Subject: Screwing machine for fence panels

We make garden fencing and still screw it by hand. We want a four-head screwing machine for fence panels, three a year for our sites.

It must handle two products. A picket panel has 13 pickets, 840 x 100 x 20 mm at 135 mm pitch, on two rails of 1736 x 95 x 25 mm. The rails' centre lines lie 175 and 695 mm from the pickets' feet. A screen has 12 slats, 1885 x 90 x 20 mm at 144 mm pitch, on four battens of 1680 x 90 x 25 mm at 598 mm pitch. Sawn boards run up to 3 mm over size. Each crossing gets two 4 x 40 mm screws with 8 mm heads, set just below the surface and not on one grain line.

One person lays in timber, up to 100 kg, at one place while the machine works at another. Two picket panels, or one screen, should be screwed within two minutes. Changing from one product to the other may be done by hand, but without tools. We load at a height of 600 to 800 mm, and lift finished panels off over one long side, which must be free of posts and tracks.

The bay is 9.5 x 4.2 m, and its floor takes a machine of 2.5 t. There is 230 V single phase at 16 A, of which you may draw 2 kW continuously, and air at 7 bar, 35 l/s. The hall is dry but full of wood dust.

We build the guards round each loading place ourselves, with two-channel switches. The machine must keep out of a place whose guard is open, and have stop buttons within reach.

The designer's answer:

**Four screw lines, two kinds of panel**

A screen has four battens, so four heads cover one row of crossings. A picket panel has two rails, so I lay two panels side by side, tips to the middle, with rails at 380 and 900 mm either side of the centre line. Both products then need four screws in a row across the table. The pickets take 13 x 2 = 26 rows, the screen 24.

One row takes about 0.4 s to travel, 0.2 s to set the heads down, 0.3 s to reach the timber, 1.5 s to turn the screw in and 0.5 s to lift: 2.9 s. Twenty-six rows take 75 s. Heads working two at a time would need about 140 s, so all four go down together.

**What moves, and on which side**

The jigs stand on one table, 2440 x 5810 mm, with its deck at 700 mm. The 1760 mm between them leaves room for the bridge. Moving the table under fixed heads would take 5.8 m of table plus 5.3 m of stroke, 11.1 m in a 9.5 m bay. So the heads travel.

A portal would put a track on both long sides, and the customer wants one free. A second base like the first (83 kg/m x 7.8 m = 650 kg) would also bring 1.9 t to 2.55 t. I choose a cantilever beam with its column on the right, running on a steel box spine under the table's edge. The price is a tilting load on the track.

The four feeders ride with the bridge, in one row along the travel. A second row, set the same way, would add 440 mm to a width of 3.79 m, which is too much for the bay.

**Holding a cantilever down**

Each head presses with a 32 mm cylinder: 804 mm² x 0.6 N/mm² = 483 N. With the heads set for the screen, their levers to the track add up to 5.48 m, so the moment is 2.65 kN m. Two size 30 rails lie 155 mm apart, one above the other, on the spine's outer face. The couple is 17.1 kN, or 8.5 kN on each of four blocks rated 38.7 kN.

The beam is a 300 x 300 x 6 mm box, 2510 mm long. Its own bending at the outermost head is 0.2 mm (I = 1.02 x 10⁸ mm⁴). Column, trolley and blocks give more; I expect about 2 mm in all, to be tested. The noses land after 50 mm of a 60 mm stroke, so 10 mm remain for this, for up to 3 mm of give in the table's bearers and for thin boards.

The spine is 300 x 250 x 10 mm with a diaphragm every 600 mm, which keeps the box square under the rails' push and pull. The two floor beams that the trolley passes point inward under the table, so that nobody's foot rests where the trolley sweeps.

**Travel drive**

The bridge weighs an estimated 560 kg, and the motor's rotor adds the equivalent of 78 kg. Stopping from 0.9 m/s in 60 mm needs 638 x 6.75 = 4300 N. A 4.8 N m servo, a 10:1 gearbox and a pinion of 30 mm pitch radius give 4.8 x 10 x 0.95 / 0.03 = 1520 N, and three times that at the peak. The gearbox then sees 137 N m and is good for 160. The motor could reach 0.94 m/s; the bridge runs at up to 0.9.

The rack lies between the rails with its teeth down, so that chips fall out. Limit sensors trip 70 mm before the buffers. These are rated 400 J each and meet 260 J at full speed.

**Two screws off one grain line**

Each head hangs on one size 25 rail by two blocks. Its push at 148 mm makes 71 N m, about 1.6 kN per block over the 23 mm rail, against 26.5 kN.

A head is tied by a short air cylinder to an anchor, which is pinned by hand into an index strip. The cylinder shifts the head 50 mm between two rows that lie 40 mm apart, which puts the two screws on a diagonal. Four more servo axes would set the heads unaided, but each needs a drive, and resetting by hand is allowed. The price is a 20 mm pitch of the pins.

**From feeder to timber**

Screws are blown through 12 x 9 mm hose, laid in bends of 125 mm radius. In the nose, two sprung jaws hold the screw under its head until the bit pushes it through. Receiver and jaws are case-hardened 16MnCr5, as screws rub there at every stroke.

The sole presses the boards together first. The bit cylinder is then regulated to 3.5 bar, 280 N, so 200 N stay on the sole. The bit stops 3 mm below the sole, which sinks the head by 1 mm whatever the thickness of the boards.

Slim air motors, 36 mm across, turn the bits. They give 3 N m at full power and have a shut-off clutch. Four use 28 l/s.

**Made three times a year**

Nothing here pays for tooling. The base and bridge are sawn S235 box and laser-cut plate, welded. Welding distorts them, so rails and rack bear on welded-on seats, which are milled with their shoulders after stress relief. Spine and bridge need a large mill for that. The jigs are sawn aluminium profile and flat, with laser-cut combs, on routed 18 mm plywood. Head plates are milled from 6061, and the console and control box are folded sheet.

The jig pockets leave each board at least 4 mm of play, enough for 3 mm of oversize.

**Lines, dust and stopping**

One long chain on the spine brings power and air to the bridge. Two 14 mm air hoses lie side by side, as five diameters, 70 mm, fit its 75 mm bend; one thicker hose would not. Each head has a chain of its own, with one air hose and one bus lead to its valve block. The drive and contactors sit in the column behind a sealed door.

Stop buttons are on the beam's free end, the feeder post and the console. A stop ramps the drive down, removes torque and dumps the air; checks keep the heads from dropping. While one guard is open, the drive's safely limited position keeps the bridge at the other station.

**Putting it together and getting at it**

The spine is levelled first, then come rails, rack and blocks. The table is screwed down over the spine, and the trolley to the blocks. Column and beam are squared to the track, then held by eight M12 screws and two dowels. Finished heads run on from the free end, the fourth first. A bit comes out after one set screw and the screw over its bush.

**Check against the brief**

- Two minutes per load: 75 s calculated, if the next screws arrive while the heads lift and travel; to be tested.
- Two screws per crossing, off one grain line: met, 40 mm apart across the grain of pickets and slats, and 50 mm across that of rails and battens. On the picket rails they lie 22 mm from the edge. On the screen the 20 mm pin pitch leaves 12 mm at the fourth head, less the batten's play; splitting is to be tested. If the battens split there, the index strip needs a 10 mm pitch.
- Heads below the surface: 1 mm by geometry; to be tested in hard and soft boards.
- Boards 3 mm over size: met, with at least 4 mm of play.
- 100 kg per station: met. Even as one load at mid-span on a 500 mm strip, it bends the deck about 2 mm, and a 50 mm bearer that takes it all at mid-span bends 3 mm and sees about 60 N/mm².
- Loading height: met, 700 mm.
- Free long side: met. The console stands between the stations.
- Loading at one place while the machine works at the other: missed for runs of one kind, as each station holds one kind. It is met only when both products are made in turn, and the heads must then be pinned anew each time. For runs of one kind, both stations need jigs for both products, locked by hand. Before I release the machine for building, I must work out the frames that carry them, the stops that bring each jig back to its rows of screws, locks within one person's reach, and a place for the jigs not in use. The model has none of this yet; it costs a second set and a longer change.
- Change without tools: met for the heads, by four pins; missed for the jigs, which are bolted through the deck.
- Bay: met, 8.4 x 3.8 m over the bridge's whole travel.
- Mass: about 1.9 t estimated; to be weighed.
- 2 kW: drive, feeders and controls add up to 1.82 kW before losses, if the drive ran at its rating all the time. It moves for 0.4 s of each 2.9 s row, so even 4.5 kN at 0.9 m/s averages 0.56 kW, and the sum is 0.88 kW: met. Starting peaks exceed 2 kW briefly; to be tested.
- Air: the motors take 28 of 35 l/s; the total with cylinders and feeding is to be tested.
- Dust: sealed door and grommets; to be tested. The control box's lid, the console and the covers on the beam's hand holes, which lead to the drive's compartment, have no seals in the model yet, and must get them before release.
- Guards and stops: provided for, to be proved with the site's switches. Stop buttons within reach: missed while loading. The console's is 1.8 m or more from the middle of either jig, and the other two ride with the bridge, so each loading place needs a button of its own, wired to the safety relay. The saddle passes the table's rod stays at 26 mm, room for a finger but not a hand, so the site's guards must close the track side too, over the bridge's whole travel. I give the site their line: 200 mm outside the feeders, which keeps hands away behind mesh of up to 40 mm squares and takes about 4.0 m of the bay's 4.2 m. The model doesn't show these guards, as the site builds them.

design.py (build123d, millimetres) builds the pieces and their assembly, and ends with product, the parts list, where each made piece names the folder of its shop programs. Its other words: bodies: what moves as one, the first standing still; joins: how the copies of a body hold; joints: a tree, each at 0 in the pose drawn; stops: copies that meet at the end of a range; couples: gears, screws, belts and cables; springs: their two ends; cables: drawn only; order: each copy with the way it comes from, and how far; show: about six seconds of the product at work; carries: the load of its use; yearly: how many are made in a year; spec: the ratings, loads, sizes and flows of such a product; drives: what moves each axis; tools: tool points with their payload; unit: two parts of one bought reducer or screw. Part 1 of 5:

FILE: design.py
"""Travelling four-head screwing machine for fence panels: a cantilever bridge on a box spine, over a two-station jig table."""
import math
from contextlib import contextmanager

from build123d import *


# ---------------------------------------------------------------- sizes
# Box sections are (w, h, wall): w along the axis after the length's (X: Y, Y: Z, Z: X), h along the next.

# Base
SPINE_BOX = (250, 300, 10)
SPINE_X, SPINE_Z, SPINE_Y0 = 1020, 315, 100
SPINE_HALF = 3900  # two lengths, butt welded, as the saw takes 6 m
SPINE_IN, SPINE_OUT = SPINE_X - SPINE_BOX[1] / 2, SPINE_X + SPINE_BOX[1] / 2
SPINE_LOW, SPINE_TOP = SPINE_Z - SPINE_BOX[0] / 2, SPINE_Z + SPINE_BOX[0] / 2
DIAPHRAGM_YS, DIAPHRAGM_T, PLUG_D = [SPINE_Y0 + 600 * k for k in range(1, 13)], 6, 18  # plug welded through both side walls
FLOOR_BOX, FLOOR_L, FLOOR_X = (100, 120, 4), 780, 1245
FLOOR_YS = [SPINE_Y0 + 2400 * k for k in range(4)]
FLOOR_INNER_X = 775  # the two beams that the trolley passes point inward, so that no foot stands on them
FLOOR_FEET = (-330, 330)
CAP_T = 3
OUTRIGGER_BOX, OUTRIGGER_L, OUTRIGGER_Z = (80, 60, 4), 1010, 236
OUTRIGGER_YS = (220, 2905, 5590)
GUSSET_L, GUSSET_FLAT, GUSSET_H, GUSSET_T = 910, 300, 125, 8
FLOOR_GUSSET, TOP_GUSSET, END_GUSSET_Y = (60, 75), (85, 45), 112
BUMPER, BUMPER_Y, BUMPER_ZS = (30, 25), 128, (300, 400)
PAD, PAD_T, PAD_TOP = 60, 20, 70
FOOT_D, FOOT_H, FOOT_STUD = 80, 35, 100

# Profile rails: width, height, waist, hole pitch, screw, hole, counterbore, its depth, least end distance
RAIL_30 = (28, 26, 20.5, 80, 8, 9, 14, 12, 20)
RAIL_25 = (23, 22, 16.6, 60, 6, 7, 11, 9, 25)
RAIL_15 = (15, 15, 11, 60, 4, 4.5, 7.5, 5.3, 10)
# Their blocks: top, gap, width, body width, flange, length, steel length, holes along, across, thread, its depth
BLOCK_30 = (42, 6, 90, 58, 16, 97.4, 70, 52, 72, 10, 16)
BLOCK_25 = (40, 5.5, 48, 48, 10, 84, 58, 35, 35, 6, 8)
BLOCK_15 = (28, 4.3, 34, 34, 7, 61.4, 39.4, 26, 26, 4, 5)

# Travel axis, on the spine's outer face
TRAVEL = (-1390, 4090)  # from buffer to buffer; the work takes -1305 to 4007
# Spine, trolley and bridge are straightened and stress relieved after welding; then each has its seats, shoulders and holes cut in one set-up.
SEAT_STOCK = 4  # on pads and shoulders, so that the seats beside them have 8 or 9
SEAT_T, SEAT_L, SHOULDER = 16, 480, 5
TRACK_SEAT, RACK_SEAT = (-21, 14), (-9, 16)  # edges, from the row of screws
TRACK_Y0, TRACK_L = 150, 6240
TRACK_X, TRACK_ZS = SPINE_OUT + SEAT_T, (245, 400)
MODULE, PINION_TEETH, RACK_W, RACK_BACK = 2, 30, 24, 22
PINION_R, PINION_Z = MODULE * PINION_TEETH / 2, 301
GUARD, GUARD_Z = (47, 100, 60), 263  # a channel round the pinion
HOOD_T, HOOD_RISE = 8, 21
RACK_HOLE, RACK_PITCH = 13, 160  # screws: above the pitch line, and apart
BUFFER_D, BUFFER_H, BUFFER_X, BUFFER_Z = 80, 80, 1122, 486  # they take the 260 J of bridge and rotor in 55 mm
BUFFER_BLOCK, STRIKER_BOX, STRIKER_L = (50, 100, 80), (80, 80, 4), 136
LIMIT_Z, LIMIT_YS, LIMIT_LEAD = 470, (-230, 230), 70  # the sensors trip so far before the buffers; the drive stops from full speed in 60
CAM, CAM_X = (10, 150, 70), 1180

# Table
DECK_Z, DECK_T = 700, 18
TABLE_W, TABLE_L = 2440, 5810
FRAME_W, FRAME_H, WALL = 50, 60, 3
DECK_W, PANEL_L = TABLE_W - 2 * FRAME_W, (TABLE_L - 2 * FRAME_W) / 5
PANEL_YS = [FRAME_W + PANEL_L * (k + 0.5) for k in range(5)]
PANEL_GAP = 1
CROSS_BOX = (60, 40, WALL)
FRAME_LOW = DECK_Z - DECK_T - CROSS_BOX[1]
FRAME_Z, FRAME_TOP = FRAME_LOW + FRAME_H / 2, FRAME_LOW + FRAME_H
SIDE_X = (TABLE_W - FRAME_W) / 2
CROSS_YS = [FRAME_W + 110, *[FRAME_W + PANEL_L * k / 2 for k in range(1, 10)], TABLE_L - FRAME_W - 110]
DECK_SCREW_XS, DECK_SCREW_EDGE = (-1150, 0, 1150), 15
LEG_BOX, LEG_XS, LEG_PITCH = (50, 50, WALL), (-895, 440), 1920
LEG_YS = [FRAME_W / 2 + LEG_PITCH * k for k in range(4)]
TIE_BOX, TIE_Z = (40, 40, WALL), 520
HANGER_L, HANGER_XS, HANGER_HOLE_ZS = 175, (-337, 1145), (15, 70)
TAB_T, TAB_ZS = 6, (558, 639)
TIE_PLATE_X, TIE_PLATE_T, BRACE_XS = -640, 12, (-500, -170)
STANDOFF_X, STANDOFF_YS = 925, [CROSS_YS[k] for k in (1, 4, 6, 9)]
SOLE, SOLE_HOLES = (60, 140, 10), (-52, 52)
ROLLER_D, ROLLER_L, ROLLER_YS = 60, 2020, (1095, TABLE_L - 1095)
PEDESTAL, PEDESTAL_AXIS, PEDESTAL_HOLES, AXLE_D = (50, 20, 50), 33, (-13, 13), 16
ROLLER_ENDS = [y + s * (ROLLER_L + PEDESTAL[1]) / 2 for y in ROLLER_YS for s in (-1, 1)]
EDGE_ROD_L, EDGE_ROD_YS = 1640, (950, TABLE_L - 950)
ROD_STAY, ROD_STAY_AXIS = (50, 20, 34), 20  # the saddle passes 26 away; ISO 13854 asks 25 for a finger
EDGE_ROD_STAYS = [y + s * (EDGE_ROD_L - ROD_STAY[1]) / 2 for y in EDGE_ROD_YS for s in (-1, 0, 1)]

# Jigs, of 40 series profile with 8 mm slots, and the timber in them
PROFILE, SLOT_W, SLOT_LIP, SLOT_DEEP, CORE_D = 40, 8.2, 4.5, 12, 6.8
CHAMBER = [(s * a, s * b) for s in (1, -1) for a, b in ((17, 7), (11, 7), (5, 13), (-5, 13), (-11, 7), (-17, 7))]  # between the cells of 40 x 80
END_BAR_L, END_BAR_YS, END_BAR_HOLES = 2270, (105, 1885, 3685, 5585), (-1050, -330, 330, 1050)
NEAR_Y, NEAR_L = (END_BAR_YS[0] + END_BAR_YS[1]) / 2, END_BAR_YS[1] - END_BAR_YS[0] - PROFILE
FAR_Y, FAR_L = (END_BAR_YS[2] + END_BAR_YS[3]) / 2, END_BAR_YS[3] - END_BAR_YS[2] - PROFILE
NEAR_BAR_XS, FAR_BAR_XS, SIDE_BAR_HOLES = (-1110, -195, 195, 1110), (-1110, 820), (-700, -70, 700)
JOINER_T, JOINER_XS, JOINER_Y = 3, (-12, 12), 32
TIMBER_PLAY = 4  # sawn boards run up to 3 over size (EN 336)
PICKET_L, PICKET_W, PICKET_T, PICKET_PITCH, PICKETS, PICKET_FOOT = 840, 100, 20, 135, 13, 1075
PICKET_YS = [NEAR_Y + PICKET_PITCH * (k - (PICKETS - 1) / 2) for k in range(PICKETS)]
GAP_YS = [y + PICKET_PITCH / 2 - NEAR_Y for y in PICKET_YS[:-1]]
FENCE_RAIL, FENCE_RAIL_XS = (95, NEAR_L - TIMBER_PLAY, 25), (380, 900)
COMB_T, COMB_HOLE_X, COMB_HOLE_YS = 10, 20, (GAP_YS[1], GAP_YS[-2])
FOOT_COMB_X, TIP_COMB_X = PICKET_FOOT + TIMBER_PLAY / 2, PICKET_FOOT - PICKET_L - TIMBER_PLAY / 2
LOCATOR, LOCATOR_X, LOCATOR_YS, LOCATOR_HOLES = (680, 30, 20), 640, (GAP_YS[0], GAP_YS[6]), (-120, 120)
JIG_BLOCK, JIG_BLOCK_BEVEL, JIG_BLOCK_HOLE = (30, 30, 15), 20, 18  # its screw lies so far behind the bevel's foot
RAIL_BLOCKS = [(x + s * ((FENCE_RAIL[0] + TIMBER_PLAY) / 2 + JIG_BLOCK_HOLE) - LOCATOR_X, s) for x in FENCE_RAIL_XS for s in (-1, 1)]
BATTEN, BATTEN_PITCH, SCREEN_X = (90, 1680, 25), 598, sum(FAR_BAR_XS) / 2
BATTEN_XS = [SCREEN_X + BATTEN_PITCH * (k - 1.5) for k in range(4)]
SLAT, SLAT_PITCH, SLATS, SCREEN_Y = (1885, 90, 20), 144, 12, 4665
BATTEN_BLOCKS = [(x, SCREEN_Y + s * ((BATTEN[1] + TIMBER_PLAY) / 2 + JIG_BLOCK_HOLE), s) for x in BATTEN_XS for s in (-1, 1)]
SPACER, SPACER_HOLES, SPACER_YS = (BATTEN_PITCH - BATTEN[0] - TIMBER_PLAY, 30, 20), (-200, 200), (-5 * SLAT_PITCH, 5 * SLAT_PITCH)
SPACERS = [(x + BATTEN_PITCH / 2, SCREEN_Y + y) for x in BATTEN_XS[:-1] for y in SPACER_YS]
SLAT_COMB_T, SLAT_COMB_H, SLAT_COMB_XS = 12, 38, (SCREEN_X - 830, SCREEN_X + 830)  # on edge, under the slats
SLAT_COMB_HOLES = [k * SLAT_PITCH for k in (-5.5, -2.5, 2.5, 5.5)]

# Console and grey box, of folded sheet
SHEET_T, SHEET_R, LID_H, LID_SCREW_Z, LID_PLAY = 2, 2, 24, 13, 0.3
CORNER_CUT, CORNER_SEAM = SHEET_T + SHEET_R + 1, SHEET_T + 0.3
CONSOLE, CONSOLE_TILT, CONSOLE_OUT, CONSOLE_ROOT_Z = (280, 460, 88), 23, 180, 678
CONSOLE_ARM_BOX, CONSOLE_ARM_L, CONSOLE_ARM_YS, CONSOLE_ARM_HOLES = (30, 30, WALL), 290, (-120, 120), (-80, 80)
CONSOLE_SCREW_YS = (-170, 170)
DISPLAY, DISPLAY_AT, GLANDS_AT = (80, 130), (20, 30), ((60, 25), (60, -25))
BUTTON_X, BUTTON_YS, CONSOLE_STOP_Y, BUTTON_HOLE = -100, (-155, 60, 165), -40, 22.5
GREY_BOX, GREY_BOX_Y, GREY_BOX_Z = (420, 200, 150), 50, 1045
GREY_BOX_HOLES, GREY_LID_XS = [(x, y) for x in (-185, 185) for y in (-75, 75)], (-150, 150)
GREY_BOX_WAY, GREY_LID_H = (150, 0), 40
GREY_LID_TOP = GREY_BOX[2] + GREY_LID_H - LID_H + 3
# Control gear, as (width, height, depth) and place
PLC, SUPPLY, SAFETY_RELAY = (130, 100, 75), (60, 120, 115), (45, 100, 115)
SERVO_DRIVE, CONTACTOR, BREAKER = (70, 170, 170), (45, 80, 90), (36, 85, 70)
BOX_GEAR = [(PLC, -95), (SAFETY_RELAY, 10), (SUPPLY, 80)]
COLUMN_GEAR = [(SERVO_DRIVE, -70, 200), (CONTACTOR, 10, 160), (CONTACTOR, 70, 160), (BREAKER, 40, 330), (BREAKER, 85, 350)]
EAR, EAR_T = 7, 4
SPINE_EARTH, COLUMN_EARTH, LID_EARTH = (930, 7540), (105, 255), (150, -60)
DOOR_EARTH, BOX_EARTH, LUG_T, TOOTHED_T = (80, -40), (150, -75), 1, 0.7

# Bridge
BEAM_BOX, BEAM_X0, BEAM_FACE, BEAM_Z = (300, 300, 6), -1230, 1630, 995
BEAM_Y, BEAM_TOP = BEAM_FACE + BEAM_BOX[0] / 2, BEAM_Z + BEAM_BOX[1] / 2
COLUMN_W, COLUMN_D, COLUMN_X = 320, 520, 1440
COLUMN_IN, COLUMN_OUT, COLUMN_Y = COLUMN_X - COLUMN_W / 2, COLUMN_X + COLUMN_W / 2, BEAM_FACE + COLUMN_D / 2
BEAM_L, BEAM_X = COLUMN_IN - BEAM_X0, (COLUMN_IN + BEAM_X0) / 2
SKIN_T, ROOT_T, COLUMN_BASE_T = 6, 12, 16
SADDLE_L, SADDLE_T, SADDLE_TOP = 850, 20, 663
SADDLE_PAD, SADDLE_PAD_X = (70, 520, 6), 110
WALL_LOW = SADDLE_TOP + SADDLE_PAD[2] + COLUMN_BASE_T
WALL_H = BEAM_TOP - SKIN_T - WALL_LOW
COLUMN_BOLT_YS, COLUMN_DOWEL, COLUMN_DOWEL_Y = (-210, -70, 70, 210), (10, 40), 175
COLUMN_BOLTS = [(s * SADDLE_PAD_X, y) for s in (-1, 1) for y in COLUMN_BOLT_YS]
COLUMN_DOWELS = [(s * SADDLE_PAD_X, s * COLUMN_DOWEL_Y) for s in (-1, 1)]  # reamed in line, once the beam is square to the track
FLOOR_WAY, WAY_D = (0, 190), 60  # cable way through saddle and column base
# Its lines, as diameter and place: mains, console bus, console stop, earth, guards, servo, encoder and two limit sensors
FLOOR_LINES = [(10, 14, 14), (9, 0, 14), (7, -14, 14), (4, 14, 0), (7, 0, 0), (10, 0, -14), (7, 14, -14), (4, -14, -14), (4, -14, 0)]
DOOR, DOORWAY, DOOR_SCREWS = (280, 440), (236, 390, 15), [(x, z) for x in (-128, 128) for z in (-205, -70, 70, 205)] + [(0, -205), (0, 205)]
SEAL_T, SEAL_SQUEEZED = 2, 1.6
HOSE_WAYS = [(y, 120) for y in (-200, -150, -100, -50, 0, 110, 160, 210)]  # in the column's outer wall
HAND_HOLE, HAND_HOLE_XS, HAND_HOLE_Z = 89, (-1100, -700, -205, 290, 805, 1170), 1030  # in the back of the beam
HAND_COVER, HAND_SCREWS = (150, 110), (-62, 62)
KNEE = (200, 10, 80)
TROLLEY, TROLLEY_Z = (25, 620, 420), 406
BLOCK_SEAT, LEDGE_Z = (5, 185, 11), TRACK_ZS[1] + BLOCK_30[2] / 2  # depth, start and corner of the seats, whose ledges rest on the upper blocks
TROLLEY_IN = TRACK_X + BLOCK_30[0] - BLOCK_SEAT[0]
TROLLEY_OUT = TROLLEY_IN + TROLLEY[0]
TROLLEY_BLOCK_YS, RIB_YS, RIB_T = (-240, 240), (-295, -140, 140, 295), 10
GEARBOX_PILOT, GEARBOX_FLANGE, GEARBOX_BOLTS, GEARBOX_L, GEARBOX_SHAFT = 80, 140, 120, 115, 22
GEARBOX_BORE = GEARBOX_PILOT + 0.03
SERVO_W, SERVO_L, SERVO_BOLTS, SERVO_PILOT, SERVO_SHAFT = 110, 270, 92, 95, 19
STOP_BOX, STOP_BOX_H, STOP_HOLES, BEAM_STOP_AT = 68, 53, (-27, 27), (-85, 25)
BEACON_X, BEACON_YS, BEACON_HOLES = -1160, (1700, 1880), (-27, 27)
GUIDE_XS, GUIDE_Y, GUIDE_TUBE, GUIDE_L = (-670, -170, 330, 830), 1890, (22, 3), 345
BUSH_HOLE, BUSH_LIP = 16, 1.5
GUIDE_FOOT, GUIDE_BOSS, GUIDE_HOLES = (50, 5), (30, 20), (-19.5, 19.5)

# Energy chains: lane, bend radius, fixed end, bend's centre, and the hole where the lines leave the beam
CHAIN = (50, 25, 42)  # width, height, pitch
HEAD_CHAINS = [(1690, 63, -650, -490, -735), (1790, 88, -140, 95, -245), (1690, 63, 340, 790, 250), (1790, 88, 875, 1285, 780)]
CHAIN_HOLES, CHAIN_TAB, GROMMET_HOLE = (-16, 16), 30, 25
CHAIN_ARM = (30, 20)
MAIN_CHAIN, MAIN_CHAIN_X, MAIN_CHAIN_R = (80, 35, 62), SPINE_X, 75  # on top of the spine
MAIN_CHAIN_YS = (3600, 1400, 2150)  # fixed end, bend's centre, moving end
SUPPLY_HOSE = 14  # two air hoses of bore 10 side by side, thin enough for the chain's bend
MAIN_LANES = (-25.5, -15, -6, -33.5, 2, 13.5, 28.5)  # mains, console bus, console stop, earth, guards and both air hoses
TOW_Z = SPINE_TOP + 2 * MAIN_CHAIN_R - CHAIN_ARM[1] / 2
TROUGH, TROUGH_SCREW_X = (44, 80, 3), 55  # half width, height and wall
TROUGH_SLOT, TROUGH_WASHER = (15, 6.6), (5.3, 15, 2)  # long holes give each screw 5 either way along the spine, under a DIN 7349 washer
TROUGHS = ((2110, 3060, 7), (4600, 1620, 4))  # middle, length and screws; past the fixed end the upper run glides on ledges, over the supply lines
SPINE_WAY_YS = (5600, 7490)  # between these the supply lines run inside the spine
INLET, INLET_X, INLET_Y = (160, 200, 170), SPINE_X, 7700  # beyond the bridge's travel

# Feeders and their frame
FEEDER, FEEDER_X, FEEDER_EARS, FEEDER_OUTLET = (440, 320, 220), 2012, (-172, 172), (-232, -115, 150)
FEEDER_YS = [1185 + 530 * k for k in range(4)]  # the fourth, behind the column
FEED_BEND, FEED_SLANT = 125, 25  # a screw flies through this bend of the 12 x 9 feed hose, which passes its grommet aslant to have room for it
FEEDER_SCREWS = [(-70 + 55 * k, z) for k in range(5) for z in (135, 170)]
BEARER_XS, BEARER_Z, BEARER_Y0, BEARER_L = (1810, 2190), 590, 985, 1990
FEEDER_ARM_X0, FEEDER_ARM_L, FEEDER_ARM_Z, FEEDER_ARM_BOLTS = 1310, 900, 530, [(x, z) for x in (1340, 1450) for z in (-20, 20)]
FEEDER_ARM_YS = [COLUMN_Y + RIB_YS[1] - (RIB_T + PROFILE) / 2, COLUMN_Y + RIB_YS[3] + (RIB_T + PROFILE) / 2]
POST_Y, POST_L, POST_LOW, FENDER_L = 1235, 325, 555, 330
AIR_PLATE, AIR_XS, AIR_Z, AIR_HOLES = (420, 5, 80), (1900, 1990, 2130), 640, (-32, 32)

# Heads. Their own frame has u along the beam from the bit toward the anchor, v from the bit toward the beam, z from the floor.
HEAD_SEAT, HEAD_SEATS, HEAD_SHOULDER = (420, 12, (-17, 13)), 6, 4
HEAD_RAIL_L, HEAD_RAIL_X = 2440, 24
HEAD_RAIL_V = 148
BIT_Y = BEAM_FACE - HEAD_SEAT[1] - HEAD_RAIL_V
END_STOP = (20, 28, RAIL_25[0])
END_STOP_XS = [s * (HEAD_RAIL_L + END_STOP[0]) / 2 for s in (-1, 1)]
STRIP, STRIP_X, STRIP_Z, STRIP_SPACER = (2080, 6, 50), 60, 1063, (8, 16, 416)  # the strip is bright drawn flat, h11
STRIP_V = BEAM_FACE - STRIP_SPACER[0] - STRIP[1] - BIT_Y
INDEX_PITCH, INDEX_ROW, INDEX_HOLE = 20, 13, 6.5
STRIP_SCREWS = [STRIP_SPACER[2] / 2 * (k - 4.5) for k in range(10)]
SHIFT, HEIGHT, APPROACH, BIT_STROKE, JAW_SWING, PLUNGER_LIFT = 50, (-5, 30), 60, 100, 9, 6  # strokes
HEADS = [(-770, 1), (-250, 1), (250, -1), (770, -1)]
ANCHOR_U = 105
PLATE_U, PLATE_Z, PLATE_T = (-130, 55), (945, 1160), 12
PLATE_BACK = HEAD_RAIL_V - BLOCK_25[0]
PLATE_FRONT, PLATE_V = PLATE_BACK - PLATE_T, PLATE_BACK - PLATE_T / 2
HEAD_BLOCK_US = (-88, 2)
SHIFT_U, SHIFT_V, LUG, LUG_HOLES, SHIFT_NOSE = 35, 126, (12, 35, 50), (-18, 18), 20
ANCHOR, ANCHOR_STEP, ANCHOR_FACE, ANCHOR_NOSE, ANCHOR_BACK = (-40, 20, 70), -16, -20.5, -32, 12
ANCHOR_PLAY, ANCHOR_MOUTH = 0.4, 40
CHEEK_T, CHEEK_SCREW_ZS, CLAMP_ZS, CLAMP_SLOT = 8, (965, 1040, 1115), (948, 1075), 8.4
SLIDE_T, SLIDE_W, SLIDE_Z, SLIDE_V = 12, 64, (840, 1160), 64
SLIDE_IN = PLATE_U[0] + SLIDE_T
SHORT_RAIL_L, APPROACH_RAIL_Z, BIT_RAIL_Z = 200, 945, 1030
APPROACH_BLOCK_ZS, BIT_BLOCK_Z = (940, 1005), 1072
BAR_T, BAR_HALF, BAR_BACK, BAR_Z = 16, 24, 86, (842, 1042, 1164)
BAR_OUT = SLIDE_IN + BLOCK_15[0]
BAR_U, BAR_IN = BAR_OUT + BAR_T / 2, BAR_OUT + BAR_T
HANGER_T, HANGER_HOLES = 10, (-20, 20)
CROWN_T, CROWN_HOLES = 12, (-14, 14)
PUSH_U = BAR_IN + BLOCK_15[0]
CYLINDER_W, CYLINDER_TG, CYLINDER_COLLAR = 47, 32.5, 30  # ISO 15552 and ISO 21287, bore 32
BIT_CYLINDER_L, APPROACH_CYLINDER_L, SHIFT_CYLINDER_L = 194, 104, 110
SWITCH_SCREW = (23, 0, 7)  # jacks a position switch against the lips of its slot
APPROACH_SWITCHES = (32, 72)  # under the cylinder's top; they report the nose up, and landed on the timber
PORT, PORT_PITCH = 9.73, 0.907  # G1/8
MOTOR_D, HOLDER_Z, HOLDER_H, HOLDER_LEG, HOLDER_END, PINCH_U, SLIT = 36, 1113, 30, 10, 38, 28, 2
BIT_D, BIT_L = 5, 175
BIT_GROOVE = (4.7, 9.5)  # its root, and its middle from the shank's end
BIT_BUSH, BUSH_FLANGE, BUSH_RECESS, BUSH_SCREW_V = (9, 8), (13, 2), (13.5, 2.2), 10.2  # it floats by 0.25 under a screw's head, and lifts out with the bit
ARM_V, ARM_T, ARM_ROOT_ZS, ARM_TIP_ZS = 14, 16, (858, 910), (876, 892)
DOWEL, ROOT_DOWEL_ZS, TIP_DOWEL_ZS, RAIL_DOWEL_ZS = (4, 20), (871, 897), (866, 902), (970, 1090)  # they line the nose up with the bit's rail
DOWEL_SLIP = DOWEL[0] + 0.03  # pressed into bar and receiver, the dowels slip into the nose arm, whose play takes the scatter of their distance
RAIL_DOWEL_V = (RAIL_15[0] + DOWEL[0]) / 2
RECEIVER_Z, RECEIVER_W, RECEIVER_HALF, RECEIVER_LOW = 855, 30, 12, -34  # its origin is where the two bores meet
RECEIVER_SOLE = -60  # two cheeks beside the jaws are the foot that presses the boards together
LANDING = RECEIVER_Z + RECEIVER_SOLE - DECK_Z - PICKET_T - FENCE_RAIL[2]  # the approach has 10 to spare for thin boards and the bridge's spring
RECESS = 3  # the bit ends so far under the sole, inside a head that is sunk by 1
BIT_TIP_Z = RECEIVER_Z + RECEIVER_SOLE - RECESS + BIT_STROKE
SCREW_BORE, FEED_ANGLE, FEED_L, FEED_HALF = 9, 20, 66, 10  # for screws 4 x 40 with 8 mm heads
FEED_WAY = Vector(0, -math.sin(math.radians(FEED_ANGLE)), math.cos(math.radians(FEED_ANGLE)))
RECEIVER_TOP = FEED_L * FEED_WAY.Z - FEED_HALF * FEED_WAY.Y
JAW_W, JAW_SLOT, JAW_FLOOR, JAW_SLOT_TOP, JAW_SLOT_R = 11.7, 12, 6.5, 6, 4.5
JAW_PIVOT, JAW_TAIL, JAW_TIP, JAW_SPRING_Z = (12, -15), 16, -41, 12  # 9 degrees open each throat 4, the head needs 3; the tips stay 2.6 over the sole
NOSE_BORE, FUNNEL_ANGLE = 9.5, 30
FUNNEL_WAY = Vector(-math.sin(math.radians(FUNNEL_ANGLE)), 0, -math.cos(math.radians(FUNNEL_ANGLE)))
JAW_SPRING, JAW_SEATS = (0.5, 4, 6.8, 8.8), (0.8, 3.5)  # wire, outside, fitted and free length; depth of its seats
FEED_TUBE, FEED_THREAD, HOSE_THREAD_L = (16, 40, 14), 14, 10  # outside, length, thread length
SCREW_SENSOR_AT, SCREW_SENSOR_L = FEED_WAY * 40 + (RECEIVER_W / 2, 0, 0), 30
MAST, MAST_U, MAST_LOW, MAST_SCREW_ZS = (40, 20, 360), -65, 1110, (1124, 1148)
CHAIN_ARM_ZS = [BEAM_TOP + 2 * chain[1] - CHAIN_ARM[1] / 2 for chain in HEAD_CHAINS[:2]]
CHAIN_ARM_Y0, CHAIN_ARM_HOLES = BIT_Y + PLATE_BACK + MAST[1], (-8, 8)
VALVES, VALVES_Z, VALVE_HOLES, REGULATOR_Z, REGULATOR_HOLES = (50, 56, 44), 1448, (-12, 12), 1448, (-13, 13)

EDGE_BREAK = 0.4  # ground on the cut edges that a hand meets, where a steel piece is too large to tumble
COARSE = {3: 0.5, 4: 0.7, 5: 0.8, 6: 1, 8: 1.25, 10: 1.5, 12: 1.75, 16: 2}
CLEAR = {4: 4.5, 5: 5.5, 6: 6.6, 8: 9, 10: 11, 12: 13.5, 16: 18}
SINK = {5: 11.2, 6: 13.4}  # ISO 10642
RIVET_NUTS = {4: (6, 8, 4.5), 6: (9, 11.5, 6.5)}  # hole, length as set, thread length
RIGHT, LEFT, BACK, FRONT, UP, DOWN = (1, 0, 0), (-1, 0, 0), (0, 1, 0), (0, -1, 0), (0, 0, 1), (0, 0, -1)
ACROSS = {"X": Plane.YZ, "Y": Plane.ZX, "Z": Plane.XY}
CUT = Mode.SUBTRACT

# ---------------------------------------------------------------- features
HOLE_TABLE = []  # every hole that is drawn, for the programs


def block(xs, ys, zs, mode=Mode.ADD):
    """A box between limits; a single number is a size about the origin."""
    spans = [sorted(s) if isinstance(s, tuple) else (-s / 2, s / 2) for s in (xs, ys, zs)]
    with Locations(tuple(a for a, _ in spans)):
        Box(*(b - a for a, b in spans), align=Align.MIN, mode=mode)


def boss(d, start, way, length, mode=Mode.ADD):
    add(Solid.make_cylinder(d / 2, length, Plane(start, z_dir=way)), mode=mode)


def disc(d, z0, z1, mode=Mode.ADD):
    boss(d, (0, 0, z0), UP, z1 - z0, mode)


def hexagon(flats, z0, z1, mode=Mode.ADD):
    with BuildSketch(Plane.XY.offset(z0)) as outline:
        RegularPolygon(flats / 2, 6, major_radius=False)
    extrude(outline.sketch, z1 - z0, mode=mode)


def plate(plane, corners, thickness, mode=Mode.ADD):
    """An outline extruded to both sides of its plane; a corner's third number is its radius."""
    with BuildSketch(plane.offset(-thickness / 2)) as outline:
        Polygon(*[c[:2] for c in corners], align=None)
        for corner in corners:
            if len(corner) == 3:
                fillet(outline.vertices().sort_by_distance((*corner[:2], 0))[0], corner[2])
    extrude(outline.sketch, thickness, dir=plane.z_dir, mode=mode)


def rounded(plane, width, height, radius, thickness, mode=Mode.ADD):
    with BuildSketch(plane.offset(-thickness / 2)) as outline:
        RectangleRounded(width, height, radius)
    extrude(outline.sketch, thickness, dir=plane.z_dir, mode=mode)


def turned(corners):
    """A half section (r, z) revolved about z."""
    with BuildSketch(Plane.XZ) as half:
        Polygon(*corners, align=None)
    revolve(half.sketch, Axis.Z)


def break_edges(*faces):
    chamfer([edge for face in faces for edge in face.edges()], EDGE_BREAK)


def box_tube(axis, section, length):
    w, h, wall = section
    with BuildSketch(ACROSS[axis].offset(-length / 2)) as outline:
        RectangleRounded(w, h, 2 * wall)
        RectangleRounded(w - 2 * wall, h - 2 * wall, wall, mode=CUT)
    extrude(outline.sketch, length, dir=ACROSS[axis].z_dir)


def profile_section(cells):
    """Outline and core centres of a slotted profile, one or two cells high."""
    half, mouth, cores = PROFILE / 2, SLOT_W / 2, row(PROFILE, cells)
    slot = [(-mouth, 0), (-mouth, SLOT_LIP), (-10, SLOT_LIP), (-10, 7), (-5.2, SLOT_DEEP)]
    slot += [(-a, b) for a, b in reversed(slot)]
    outline = []
    for (nx, ny), out, reach, slots in (((1, 0), half, half * cells, cores), ((0, 1), half * cells, half, [0]), ((-1, 0), half, half * cells, cores), ((0, -1), half * cells, half, [0])):
        side = [(2 - reach, 0), *[(c + a, b) for c in slots for a, b in slot], (reach - 2, 0)]
        outline += [(nx * (out - b) - ny * a, ny * (out - b) + nx * a) for a, b in side]
    return outline, [(0, c) for c in cores]


def profile(axis, length, cells=1):
    corners, cores = profile_section(cells)
    with BuildSketch(ACROSS[axis].offset(-length / 2)) as outline:
        Polygon(*corners, align=None)
        with Locations(*cores):
            Circle(CORE_D / 2, mode=CUT)
        if cells > 1:
            Polygon(*CHAMBER, align=None, mode=CUT)
    extrude(outline.sketch, length, dir=ACROSS[axis].z_dir)


def tray(length, width, height):
    """A sheet floor on z = 0 with four walls folded up; the corners close above a small relief."""
    for plane, span, run in ((Plane.XZ, length, width), (Plane.YZ, width, length)):
        with BuildSketch(plane) as channel:
            with Locations((0, height)):
                RectangleRounded(span, 2 * height, SHEET_R + SHEET_T)
                RectangleRounded(span - 2 * SHEET_T, 2 * (height - SHEET_T), SHEET_R, mode=CUT)
                Rectangle(span, height, align=(Align.CENTER, Align.MIN), mode=CUT)
        extrude(channel.sketch, run / 2 - CORNER_CUT, both=True)
    for s in (-1, 1):
        block((s * length / 2, s * (length / 2 - SHEET_T)), width - 2 * CORNER_SEAM, (CORNER_CUT + 2, height))
        block(length - 2 * CORNER_SEAM, (s * width / 2, s * (width / 2 - SHEET_T)), (CORNER_CUT + 2, height))


def break_wall_edges(faces, height):
    """Both edges of a tray's rim, and the outer edge at both ends of each wall."""
    walls = [faces.sort_by(axis)[k] for axis in (Axis.X, Axis.Y) for k in (0, -1)]
    edges = [edge for face in (*walls, *faces.group_by(Axis.Z)[-1]) for edge in face.edges()]
    chamfer([edge for edge in edges if edge.center().Z > height / 2 and edge.length > 2 * SHEET_T], EDGE_BREAK)


def holes(d, points, way, depth, blind=False, sink=0, **how):
    """Holes from points along a way. A blind one ends in the drill's point, under a thread after three pitches of core."""
    r = d / 2
    half = [(0, 0), (sink / 2, 0), (r, sink / 2 - r)] if sink else [(0, 0), (r, 0)]
    half.append((r, depth))
    if blind and "pitch" in how:
        r = core(d, how["pitch"]) / 2
        half += [(r, depth), (r, depth + 3 * how["pitch"])]
    half.append((0, half[-1][1] + (0.6 * r if blind and not how.get("flat") else 0)))
    drill = Solid.revolve(Face(Wire.make_polygon([(a, 0, b) for a, b in half])), 360, Axis.Z)
    add([drill.moved(Plane(p, z_dir=way).location) for p in points], mode=CUT)
    HOLE_TABLE.extend(dict(d=d, at=Vector(p), way=Vector(way), depth=depth, blind=blind, sink=sink, **how) for p in points)


def tapped(m, points, way, depth, blind=False, pitch=None):
    holes(m, points, way, depth, blind, pitch=pitch or COARSE[m])


def nut_holes(m, points, way, wall):
    """For countersunk rivet nuts."""
    holes(RIVET_NUTS[m][0], points, way, wall, sink=RIVET_NUTS[m][0] + 2)


def core(m, pitch):
    return round(m - pitch + 0.01, 1)


def row(pitch, count):
    return [pitch * (k - (count - 1) / 2) for k in range(count)]


def square(a, b=None):
    return [(p, q) for p in row(a, 2) for q in row(b or a, 2)]


def rail_holes(rail, length):
    return row(rail[3], int((length - 2 * rail[8]) // rail[3]) + 1)


def block_holes(size):
    return square(size[7], size[8])


def ears(gear):
    return row(gear[1] + 2 * EAR, 2)


def trough_screws(k):
    _, length, count = TROUGHS[k]
    return row((length - 120) / (count - 1), count)


def trough_bolts():
    return [(MAIN_CHAIN_X + s * TROUGH_SCREW_X, trough[0] + y) for k, trough in enumerate(TROUGHS) for y in trough_screws(k) for s in (-1, 1)]


def jig_bolts():
    """Where bars, combs, locators and blocks are bolted through the deck."""
    bars = [(x, y) for y in END_BAR_YS for x in END_BAR_HOLES]
    bars += [(x, y + dy) for xs, y in ((NEAR_BAR_XS, NEAR_Y), (FAR_BAR_XS, FAR_Y)) for x in xs for dy in SIDE_BAR_HOLES]
    combs = [(s * x, NEAR_Y + y) for s in (-1, 1) for x in (FOOT_COMB_X - COMB_HOLE_X, TIP_COMB_X + COMB_HOLE_X) for y in COMB_HOLE_YS]
    locators = [(s * LOCATOR_X + x, NEAR_Y + y) for s in (-1, 1) for x in LOCATOR_HOLES for y in LOCATOR_YS]
    locators += [(x + dx, y) for x, y in SPACERS for dx in SPACER_HOLES] + [(x, SCREEN_Y + y) for x in SLAT_COMB_XS for y in SLAT_COMB_HOLES]
    return bars, combs, locators, [(x, y) for x, y, _ in BATTEN_BLOCKS]


# ---------------------------------------------------------------- base
def spine_half(middle, open_end):
    top, side = SPINE_BOX[0] / 2, SPINE_BOX[1] / 2
    fixings = {
        8: [(STANDOFF_X, y + dy) for y in STANDOFF_YS for dy in SOLE_HOLES],
        6: [SPINE_EARTH],
        5: [(MAIN_CHAIN_X + dx, MAIN_CHAIN_YS[0]) for dx in CHAIN_HOLES] + trough_bolts(),
        4: [(INLET_X, INLET_Y + dy) for dy in ears(INLET)],
    }
    with BuildPart() as spine:
        box_tube("Y", SPINE_BOX, SPINE_HALF)
        break_edges(spine.faces().sort_by(Axis((0, 0, 0), open_end))[-1])
        for m, spots in fixings.items():
            if here := [(x - SPINE_X, y - middle, top) for x, y in spots if abs(y - middle) < SPINE_HALF / 2]:
                tapped(m, here, DOWN, SPINE_BOX[2])
        for s in (-1, 1):
            holes(PLUG_D, [(s * side, y - middle, z - SPINE_Z) for y in DIAPHRAGM_YS if abs(y - middle) < SPINE_HALF / 2 for z in TRACK_ZS], (-s, 0, 0), SPINE_BOX[2])
        if abs(BUMPER_Y - middle) < SPINE_HALF / 2:
            tapped(8, [(side, BUMPER_Y - middle, z - SPINE_Z) for z in BUMPER_ZS], LEFT, SPINE_BOX[2])
        else:
            holes(WAY_D, [(0, y - middle, top) for y in SPINE_WAY_YS], DOWN, SPINE_BOX[2])
    return spine.part


def make_near_spine():
    return spine_half(SPINE_Y0 + SPINE_HALF / 2, FRONT)


def make_far_spine():
    return spine_half(SPINE_Y0 + 1.5 * SPINE_HALF, BACK)


def make_diaphragm():  # keeps the box square under the push and pull of the two rails
    height, width, wall = SPINE_BOX
    with BuildPart() as diaphragm:
        with BuildSketch(Plane.XZ) as outline:
            Rectangle(width - 2 * wall, height - 2 * wall - 2)  # its sides are dressed to the box
            chamfer(outline.vertices(), 15)
        extrude(amount=DIAPHRAGM_T / 2, both=True)
        holes(100, [(0, -DIAPHRAGM_T / 2, 0)], BACK, DIAPHRAGM_T)  # deburred; for the pole that sets it in, and for the supply lines
    return diaphragm.part


def end_gusset(length, height):
    with BuildPart() as gusset:
        plate(Plane.XZ, [(0, 0), (length, 0), (length, 5), (8, height), (0, height)], GUSSET_T)
    return gusset.part


def make_floor_gusset():
    return end_gusset(*FLOOR_GUSSET)


def make_top_gusset():
    return end_gusset(*TOP_GUSSET)


def vented_tube(axis, section, length):
    """A plain length of box, with a vent for welding in its underside or back."""
    with BuildPart() as tube:
        box_tube(axis, section, length)
        at, way = {"X": ((0, 0, -section[1] / 2), UP), "Y": ((0, 0, -section[0] / 2), UP), "Z": ((0, section[1] / 2, 0), FRONT)}[axis]
        holes(5, [at], way, section[2])
    return tube.part


def make_floor_beam():
    with BuildPart() as beam:
        box_tube("X", FLOOR_BOX, FLOOR_L)
        holes(CLEAR[16], [(x, 0, -FLOOR_BOX[1] / 2) for x in FLOOR_FEET], UP, FLOOR_BOX[2])
    return beam.part


def tube_cap(width, height, radius):
    with BuildPart() as cap:
        rounded(Plane.YZ, width - 2, height - 2, radius, CAP_T)
    return cap.part


def make_floor_beam_cap():
    return tube_cap(*FLOOR_BOX[:2], 7)


def make_outrigger():
    return vented_tube("X", OUTRIGGER_BOX, OUTRIGGER_L)


def make_outrigger_cap():
    return tube_cap(*OUTRIGGER_BOX[:2], 7)


def make_outrigger_gusset():
    with BuildPart() as gusset:
        plate(Plane.XZ, [(-GUSSET_L, 0), (0, 0), (0, GUSSET_H), (-GUSSET_FLAT, GUSSET_H), (-GUSSET_L, 8)], GUSSET_T)
        break_edges(*gusset.faces().filter_by(Axis.Y))
    return gusset.part


def make_outrigger_post():
    return vented_tube("Z", LEG_BOX, OUTRIGGER_Z - OUTRIGGER_BOX[1] / 2 - PAD_TOP)


def make_foot_pad():
    with BuildPart() as pad:
        rounded(Plane.XY, PAD, PAD, 6, PAD_T)
        tapped(16, [(0, 0, PAD_T / 2)], DOWN, PAD_T)
    return pad.part


def make_track_seat():  # a size 30 profile rail stands on its shoulder
    with BuildPart() as seat:
        block((0, SEAT_T), SEAT_L, TRACK_SEAT)
        block((0, SEAT_T + SHOULDER), SEAT_L, (TRACK_SEAT[0], -RAIL_30[0] / 2))
        tapped(8, [(SEAT_T, y, 0) for y in rail_holes(RAIL_30, SEAT_L)], LEFT, SEAT_T)
    return seat.part


def make_rack_seat():  # the rack's back lies against its shoulder, which sets the mesh
    with BuildPart() as seat:
        block((0, SEAT_T), SEAT_L, RACK_SEAT)
        block((0, SEAT_T + SHOULDER), SEAT_L, (RACK_BACK - RACK_HOLE, RACK_SEAT[1]))
        tapped(6, [(SEAT_T, y, 0) for y in row(RACK_PITCH, SEAT_L // RACK_PITCH)], LEFT, SEAT_T)
    return seat.part


def make_buffer_block():
    width, length, height = BUFFER_BLOCK
    with BuildPart() as stop:
        block(width, (0, length), (0, height))
        tapped(12, [(0, 0, BUFFER_Z - SPINE_TOP)], BACK, 38, blind=True)
    return stop.part


def make_striker():
    return vented_tube("X", STRIKER_BOX, STRIKER_L)


def make_limit_cam():
    t, length, h = CAM
    with BuildPart() as cam:
        plate(Plane.YZ, [(-length / 2, 0), (length / 2, 0), (length / 2, h, 5), (-length / 2, h, 5)], t)
    return cam.part


# ---------------------------------------------------------------- table
def make_end_member():
    half = FRAME_W / 2
    with BuildPart() as member:
        box_tube("X", (FRAME_W, FRAME_H, WALL), TABLE_W)
        plate(Plane.XY, [(-DECK_W / 2, -half), (DECK_W / 2, -half), (TABLE_W / 2, half), (-TABLE_W / 2, half)], FRAME_H, Mode.INTERSECT)
        holes(5, [(0, 0, -FRAME_H / 2)], UP, WALL)
    return member.part


def make_corner_cap():
    return tube_cap(68, FRAME_H, 5)


def make_left_member():
    with BuildPart() as member:
        box_tube("Y", (FRAME_H, FRAME_W, WALL), TABLE_L - 2 * FRAME_W)
        nut_holes(6, [(x, y - TABLE_L / 2, FRAME_H / 2) for y in ROLLER_ENDS for x in PEDESTAL_HOLES], DOWN, WALL)
    return member.part


def make_right_member():
    with BuildPart() as member:
        box_tube("Y", (FRAME_H, FRAME_W, WALL), TABLE_L - 2 * FRAME_W)
        nut_holes(6, [(FRAME_W / 2, y - TABLE_L / 2, z) for y in EDGE_ROD_STAYS for z in PEDESTAL_HOLES], LEFT, WALL)
    return member.part


def make_cross_member():
    with BuildPart() as member:
        box_tube("X", CROSS_BOX, DECK_W)
        nut_holes(6, [(x, y, CROSS_BOX[1] / 2) for x in DECK_SCREW_XS for y in (-DECK_SCREW_EDGE, DECK_SCREW_EDGE)], DOWN, WALL)
    return member.part


def make_long_bearer():
    return vented_tube("Y", LEG_BOX, LEG_PITCH - LEG_BOX[1])


def make_leg():
    return vented_tube("Z", LEG_BOX, FRAME_LOW - PAD_TOP)


def make_leg_tie():
    tube = vented_tube("X", TIE_BOX, LEG_XS[1] - LEG_XS[0] + LEG_BOX[0])
    with BuildPart() as tie:
        add(tube)
        break_edges(*tie.faces().filter_by(Axis.X))
    return tie.part


def make_hanger():
    tube = vented_tube("Z", LEG_BOX, HANGER_L)
    with BuildPart() as hanger:
        add(tube)
        holes(9, [(0, -LEG_BOX[1] / 2, z) for z in HANGER_HOLE_ZS], BACK, WALL)
    return hanger.part


def make_corner_tab():
    with BuildPart() as tab:
        plate(Plane.XY, [(0, 0), (90, 0, 4), (50, 95, 4), (0, 95)], TAB_T)
    return tab.part


def make_tie_plate():
    top = FRAME_LOW - TIE_Z
    with BuildPart() as tie_plate:
        plate(Plane.XZ, [(-25, -15), (35, -15), (45, 40), (100, 70), (100, top), (-95, top), (-95, 45), (-25, 45)], TIE_PLATE_T)
        with BuildSketch(Plane.XZ):
            with Locations((-10, 65), (-10, 90)):
                SlotOverall(36, 12)
        extrude(amount=TIE_PLATE_T, both=True, mode=CUT)
    return tie_plate.part


def make_tie_brace():
    rise = FRAME_LOW - TIE_Z - TIE_BOX[1] / 2 + 30
    with BuildPart() as brace:
        plate(Plane.XZ, [(0, 0), (40, 0), (-15, rise), (-55, rise)], TIE_PLATE_T)
    return brace.part


def make_tie_shoe():
    with BuildPart() as shoe:
        plate(Plane.XZ, [(-135, 0), (-135, -25, 4), (70, -25, 4), (70, 0)], TAB_T)
    return shoe.part


def make_standoff():
    return vented_tube("Z", LEG_BOX, FRAME_LOW - SPINE_TOP - SOLE[2])


def make_standoff_sole():
    with BuildPart() as sole:
        rounded(Plane.XY, SOLE[0], SOLE[1], 6, SOLE[2])
        holes(10, [(0, y, SOLE[2] / 2) for y in SOLE_HOLES], DOWN, SOLE[2])
    return sole.part


def deck_screw_ys(k):
    return CROSS_YS[2 * k] + DECK_SCREW_EDGE, CROSS_YS[2 * k + 1] - DECK_SCREW_EDGE, CROSS_YS[2 * k + 2] - DECK_SCREW_EDGE


def deck_panel(k):
    middle = PANEL_YS[k]
    with BuildPart() as panel:
        block(DECK_W - PANEL_GAP, PANEL_L - PANEL_GAP, (-DECK_T, 0))
        holes(CLEAR[6], [(x, y - middle, 0) for y in deck_screw_ys(k) for x in DECK_SCREW_XS], DOWN, DECK_T, sink=SINK[6])
        if bolts := [(x, y - middle, 0) for spots in jig_bolts() for x, y in spots if abs(y - middle) < PANEL_L / 2]:
            holes(CLEAR[6], bolts, DOWN, DECK_T)
    return panel.part


def make_deck_panel_a():
    return deck_panel(0)


def make_deck_panel_b():
    return deck_panel(1)


def make_deck_panel_c():
    return deck_panel(2)


def make_deck_panel_d():
    return deck_panel(3)


def make_deck_panel_e():
    return deck_panel(4)


def axle_block(size, axis, sink=0):
    w, t, h = size
    with BuildPart() as holder:
        plate(Plane.XZ, [(-w / 2, 0), (w / 2, 0), (w / 2, h, 4), (-w / 2, h, 4)], t)
        holes(AXLE_D + 0.2, [(0, -t / 2, axis)], BACK, t, sink=AXLE_D + 1.2)
        holes(CLEAR[6], [(x, 0, h) for x in PEDESTAL_HOLES], DOWN, h, sink=sink)
        tapped(5, [(0, 0, h)], DOWN, h - axis - AXLE_D / 2 + 1)
    return holder.part


def make_pedestal():
    return axle_block(PEDESTAL, PEDESTAL_AXIS)


def make_rod_stay():
    return axle_block(ROD_STAY, ROD_STAY_AXIS, SINK[6])


def make_edge_rod():
    with BuildPart() as rod:
        boss(AXLE_D, (0, -EDGE_ROD_L / 2, 0), BACK, EDGE_ROD_L)
    return rod.part


# ---------------------------------------------------------------- jigs
def jig_bar(axis, length, stations):
    spots = [(s, 0) if axis == "X" else (0, s) for s in stations]
    with BuildPart() as bar:
        profile(axis, length)
        holes(11, [(x, y, PROFILE / 2) for x, y in spots], DOWN, SLOT_LIP + 1, blind=True)  # lets the head down into the slot
        holes(CLEAR[6], [(x, y, PROFILE / 2 - SLOT_DEEP) for x, y in spots], DOWN, PROFILE - 2 * SLOT_DEEP)
    return bar.part


def make_jig_end_bar():
    return jig_bar("X", END_BAR_L, END_BAR_HOLES)


def make_near_jig_bar():
    return jig_bar("Y", NEAR_L, SIDE_BAR_HOLES)


def make_far_jig_bar():
    return jig_bar("Y", FAR_L, SIDE_BAR_HOLES)


def make_joining_plate():
    with BuildPart() as joiner:
        plate(Plane.XY, [(-22, -15, 3), (22, -15, 3), (22, 15), (12, JOINER_Y + 10, 3), (-12, JOINER_Y + 10, 3), (-22, 15)], JOINER_T)
        holes(CLEAR[6], [(x, 0, JOINER_T / 2) for x in JOINER_XS] + [(0, JOINER_Y, JOINER_T / 2)], DOWN, JOINER_T)
    return joiner.part


def comb(back, tooth):
    """A strip with a tooth in each gap between the pickets, whose ends stop on x = 0."""
    half = NEAR_L / 2 - 1
    flank = [(x, -y) for x, y in tooth] + tooth[::-1]
    with BuildPart() as strip:
        plate(Plane.XY, [(-back, half), (-back, -half), (0, -half), *[(x, gap + y) for gap in GAP_YS for x, y in flank], (0, half)], COMB_T)
        holes(CLEAR[6], [(COMB_HOLE_X, y, COMB_T / 2) for y in COMB_HOLE_YS], DOWN, COMB_T)
    return strip.part


def make_foot_comb():
    half = (PICKET_PITCH - PICKET_W - TIMBER_PLAY) / 2
    return comb(12, [(0, half), (50, half), (55, half - 3)])


def make_tip_comb():
    return comb(17, [(0, 42), (28, 22), (62, 17)])


def make_rail_locator():
    top = LOCATOR[2] / 2
    with BuildPart() as locator:
        Box(*LOCATOR)
        holes(CLEAR[6], [(x, 0, top) for x in LOCATOR_HOLES], DOWN, LOCATOR[2])
        tapped(6, [(x, 0, top) for x, _ in RAIL_BLOCKS], DOWN, LOCATOR[2])
    return locator.part


def make_jig_block():
    """Its bevel, toward -x, leads a board down into its place."""
    (length, width, height), foot = JIG_BLOCK, -JIG_BLOCK_HOLE
    with BuildPart() as stop:
        plate(Plane.XZ, [(foot, 0), (foot + length, 0), (foot + length, height), (foot + height * math.tan(math.radians(JIG_BLOCK_BEVEL)), height)], width)
        holes(CLEAR[6], [(0, 0, height)], DOWN, height, sink=SINK[6])
    return stop.part


def make_batten_spacer():
    with BuildPart() as spacer:
        Box(*SPACER)
        holes(CLEAR[6], [(x, 0, SPACER[2] / 2) for x in SPACER_HOLES], DOWN, SPACER[2])
    return spacer.part


def make_slat_comb():
    """A tapered tooth stands on each side of each slat; two notches bridge the batten spacers."""
    half, floor = (SLAT_PITCH - SLAT[1] - TIMBER_PLAY) / 2, SPACER[2]
    flank = [(half, floor), (half, BATTEN[2] + 3), (half - 4, SLAT_COMB_H)]
    tooth = [(-y, z) for y, z in flank] + flank[::-1]
    top = [(middle + y, z) for middle in row(SLAT_PITCH, SLATS + 1) for y, z in tooth][1:-1]
    with BuildPart() as strip:
        plate(Plane.YZ, [(top[0][0], 0), (top[-1][0], 0), *top[::-1]], SLAT_COMB_T)
        for y in SPACER_YS:
            block(SLAT_COMB_T, (y - SPACER[1] / 2 - 1, y + SPACER[1] / 2 + 1), (0, floor + 1), CUT)
        holes(CLEAR[6], [(0, y, floor) for y in SLAT_COMB_HOLES], DOWN, floor)
    return strip.part

# ---------------------------------------------------------------- console and grey box
def make_console_arm():
    with BuildPart() as arm:
        box_tube("X", CONSOLE_ARM_BOX, 2 * CONSOLE_ARM_L)
        split(bisect_by=Plane.YZ.rotated((0, CONSOLE_TILT, 0)), keep=Keep.BOTTOM)
        nut_holes(6, [(x - CONSOLE_OUT, 0, CONSOLE_ARM_BOX[1] / 2) for x in CONSOLE_ARM_HOLES], DOWN, WALL)
    return arm.part


def make_console_floor():
    length, width = [side - 2 * (SHEET_T + LID_PLAY) for side in CONSOLE[:2]]
    with BuildPart() as floor:
        tray(length, width, LID_H)
        holes(CLEAR[6], [(x, y, SHEET_T) for x in CONSOLE_ARM_HOLES for y in CONSOLE_ARM_YS], DOWN, SHEET_T)
        holes(BUTTON_HOLE, [(x, y, SHEET_T) for x, y in GLANDS_AT], DOWN, SHEET_T)
        for s in (-1, 1):
            nut_holes(4, [(s * length / 2, y, LID_SCREW_Z) for y in CONSOLE_SCREW_YS], (-s, 0, 0), SHEET_T)
    return floor.part


def make_console_case():
    """Lies on its face; turned over about x, it covers the floor."""
    length, width, height = CONSOLE
    with BuildPart() as case:
        tray(*CONSOLE)
        break_wall_edges(case.faces(), height)
        rounded(Plane((DISPLAY_AT[0], -DISPLAY_AT[1], 0)), DISPLAY[0] - 9, DISPLAY[1] - 9, 2, 3 * SHEET_T, CUT)
        holes(BUTTON_HOLE, [(BUTTON_X, -y, SHEET_T) for y in (*BUTTON_YS, CONSOLE_STOP_Y)], DOWN, SHEET_T)  # IEC 60947, 22 mm
        for s in (-1, 1):
            holes(CLEAR[4], [(s * length / 2, y, height - LID_SCREW_Z) for y in CONSOLE_SCREW_YS], (-s, 0, 0), SHEET_T)
    return case.part


def make_grey_box():
    length, width, height = GREY_BOX
    with BuildPart() as case:
        tray(*GREY_BOX)
        break_wall_edges(case.faces(), height)
        holes(CLEAR[6], [(x, y, SHEET_T) for x, y in (*GREY_BOX_HOLES, BOX_EARTH)], DOWN, SHEET_T)
        holes(CLEAR[4], [(x, y, SHEET_T) for gear, x in BOX_GEAR for y in ears(gear)], DOWN, SHEET_T)
        holes(WAY_D, [(*GREY_BOX_WAY, SHEET_T)], DOWN, SHEET_T)
        for s in (-1, 1):
            nut_holes(4, [(x, s * width / 2, height - LID_SCREW_Z) for x in GREY_LID_XS], (0, -s, 0), SHEET_T)
    return case.part


def make_grey_box_lid():
    length, width = [side + 2 * (SHEET_T + LID_PLAY) for side in GREY_BOX[:2]]
    with BuildPart() as lid:
        tray(length, width, GREY_LID_H)
        break_wall_edges(lid.faces(), GREY_LID_H)
        holes(CLEAR[6], [(LID_EARTH[0], -LID_EARTH[1], SHEET_T)], DOWN, SHEET_T)
        for s in (-1, 1):
            holes(CLEAR[4], [(x, s * width / 2, GREY_LID_TOP - GREY_BOX[2] + LID_SCREW_Z) for x in GREY_LID_XS], (0, -s, 0), SHEET_T)
    return lid.part


# ---------------------------------------------------------------- trolley, column and beam
def make_trolley_plate():
    (t, length, height), (deep, start, corner), ledge = TROLLEY, BLOCK_SEAT, LEDGE_Z - TROLLEY_Z
    with BuildPart() as trolley:
        rounded(Plane.YZ, length, height, 10, t)
        break_edges(*trolley.faces().filter_by(Axis.X))
        for s in (-1, 1):
            plate(Plane.YZ.offset(-t / 2), [(s * start, -height / 2), (s * length / 2, -height / 2), (s * length / 2, ledge), (s * start, ledge, corner)], 2 * deep, CUT)
        holes(CLEAR[10], [(t / 2, y + a, z + b - TROLLEY_Z) for y in TROLLEY_BLOCK_YS for z in TRACK_ZS for a, b in block_holes(BLOCK_30)], LEFT, t)
        holes(GEARBOX_BORE, [(-t / 2, 0, PINION_Z - TROLLEY_Z)], RIGHT, t, sink=GEARBOX_PILOT + 1, bored=True)  # measured from the ledges, it sets the mesh
        tapped(8, [(t / 2, y, PINION_Z + z - TROLLEY_Z) for y, z in square(GEARBOX_BOLTS)], LEFT, t)
        tapped(12, [(t / 2, y, LIMIT_Z - TROLLEY_Z) for y in LIMIT_YS], LEFT, t, pitch=1)
        holes(CLEAR[5], [(t / 2, MAIN_CHAIN_YS[2] - COLUMN_Y + y, TOW_Z - TROLLEY_Z) for y in CHAIN_ARM_HOLES], LEFT, t)
    return trolley.part


def make_pinion_guard():
    length, width, height = GUARD
    with BuildPart() as guard:
        block(length, width, (0, height))
        block(length, width - 2 * WALL, (WALL, height), CUT)
    return guard.part


def make_pinion_hood():  # shuts the gap between rack and trolley
    inner = GUARD[1] - 4 * WALL
    with BuildPart() as hood:
        block(HOOD_T, inner + 2 * HOOD_T, (0, HOOD_RISE + HOOD_T))
        block(HOOD_T, inner, (0, HOOD_RISE), CUT)
    return hood.part


def make_trolley_rib():
    low, shoulder, top = -TROLLEY[2] / 2 + 10, TROLLEY[2] / 2 - 10, SADDLE_TOP - SADDLE_T - TROLLEY_Z
    near, far = COLUMN_IN + 10 - TROLLEY_OUT, COLUMN_OUT - 20 - TROLLEY_OUT
    with BuildPart() as rib:
        plate(Plane.XZ, [(0, low), (40, low), (far - 90, top - 150), (far - 90, top - 70, 20), (far, top - 30), (far, top), (near, top), (near, shoulder, 6), (0, shoulder)], RIB_T)
        break_edges(*rib.faces().filter_by(Axis.Y))
        holes(CLEAR[8], [(x - TROLLEY_OUT, -RIB_T / 2, FEEDER_ARM_Z + z - TROLLEY_Z) for x, z in FEEDER_ARM_BOLTS], BACK, RIB_T)
    return rib.part


def make_saddle():
    with BuildPart() as saddle:
        rounded(Plane.XY, COLUMN_W, SADDLE_L, 8, SADDLE_T)
        break_edges(*saddle.faces().filter_by(Axis.Z))
        holes(CLEAR[12], [(x, y, SADDLE_T / 2) for x, y in COLUMN_BOLTS], DOWN, SADDLE_T)
        holes(WAY_D + 10, [(*FLOOR_WAY, SADDLE_T / 2)], DOWN, SADDLE_T)
        holes(COLUMN_DOWEL[0], [(x, y, SADDLE_T / 2) for x, y in COLUMN_DOWELS], DOWN, SADDLE_T, ream=True)
    return saddle.part


def make_saddle_pad():  # milled square to the blocks' seats
    width, length, t = SADDLE_PAD
    with BuildPart() as pad:
        block(width, length, (0, t))
        holes(CLEAR[12], [(0, y, t) for y in COLUMN_BOLT_YS], DOWN, t)
        holes(COLUMN_DOWEL[0], [(0, COLUMN_DOWEL_Y, t)], DOWN, t, ream=True)
    return pad.part


def make_column_base():
    with BuildPart() as base:
        Box(COLUMN_W, COLUMN_D, COLUMN_BASE_T)
        tapped(12, [(x, y, -COLUMN_BASE_T / 2) for x, y in COLUMN_BOLTS], UP, COLUMN_BASE_T)
        holes(COLUMN_DOWEL[0], [(x, y, -COLUMN_BASE_T / 2) for x, y in COLUMN_DOWELS], UP, COLUMN_BASE_T, ream=True)
        holes(WAY_D, [(*FLOOR_WAY, COLUMN_BASE_T / 2)], DOWN, COLUMN_BASE_T)
    return base.part


def make_column_front():
    with BuildPart() as wall:
        block(COLUMN_W, SKIN_T, (0, WALL_H))
        break_edges(wall.faces().sort_by(Axis.Y)[0])
    return wall.part


def make_column_back():
    with BuildPart() as wall:
        block(COLUMN_W, SKIN_T, (0, WALL_H))
        break_edges(wall.faces().sort_by(Axis.Y)[-1])
        rounded(Plane.XZ.shift_origin((0, 0, WALL_H / 2)), *DOORWAY, SKIN_T, CUT)
        tapped(5, [(x, SKIN_T / 2, WALL_H / 2 + z) for x, z in DOOR_SCREWS], FRONT, SKIN_T)
    return wall.part


def make_column_door():  # shut against wood dust; the drive's 60 W leave through the column's steel
    with BuildPart() as door:
        rounded(Plane.XZ, *DOOR, 8, SHEET_T)
        break_edges(*door.faces().filter_by(Axis.Y))
        holes(CLEAR[5], [(x, SHEET_T / 2, z) for x, z in DOOR_SCREWS], FRONT, SHEET_T)
        holes(CLEAR[6], [(DOOR_EARTH[0], SHEET_T / 2, DOOR_EARTH[1])], FRONT, SHEET_T)
    return door.part
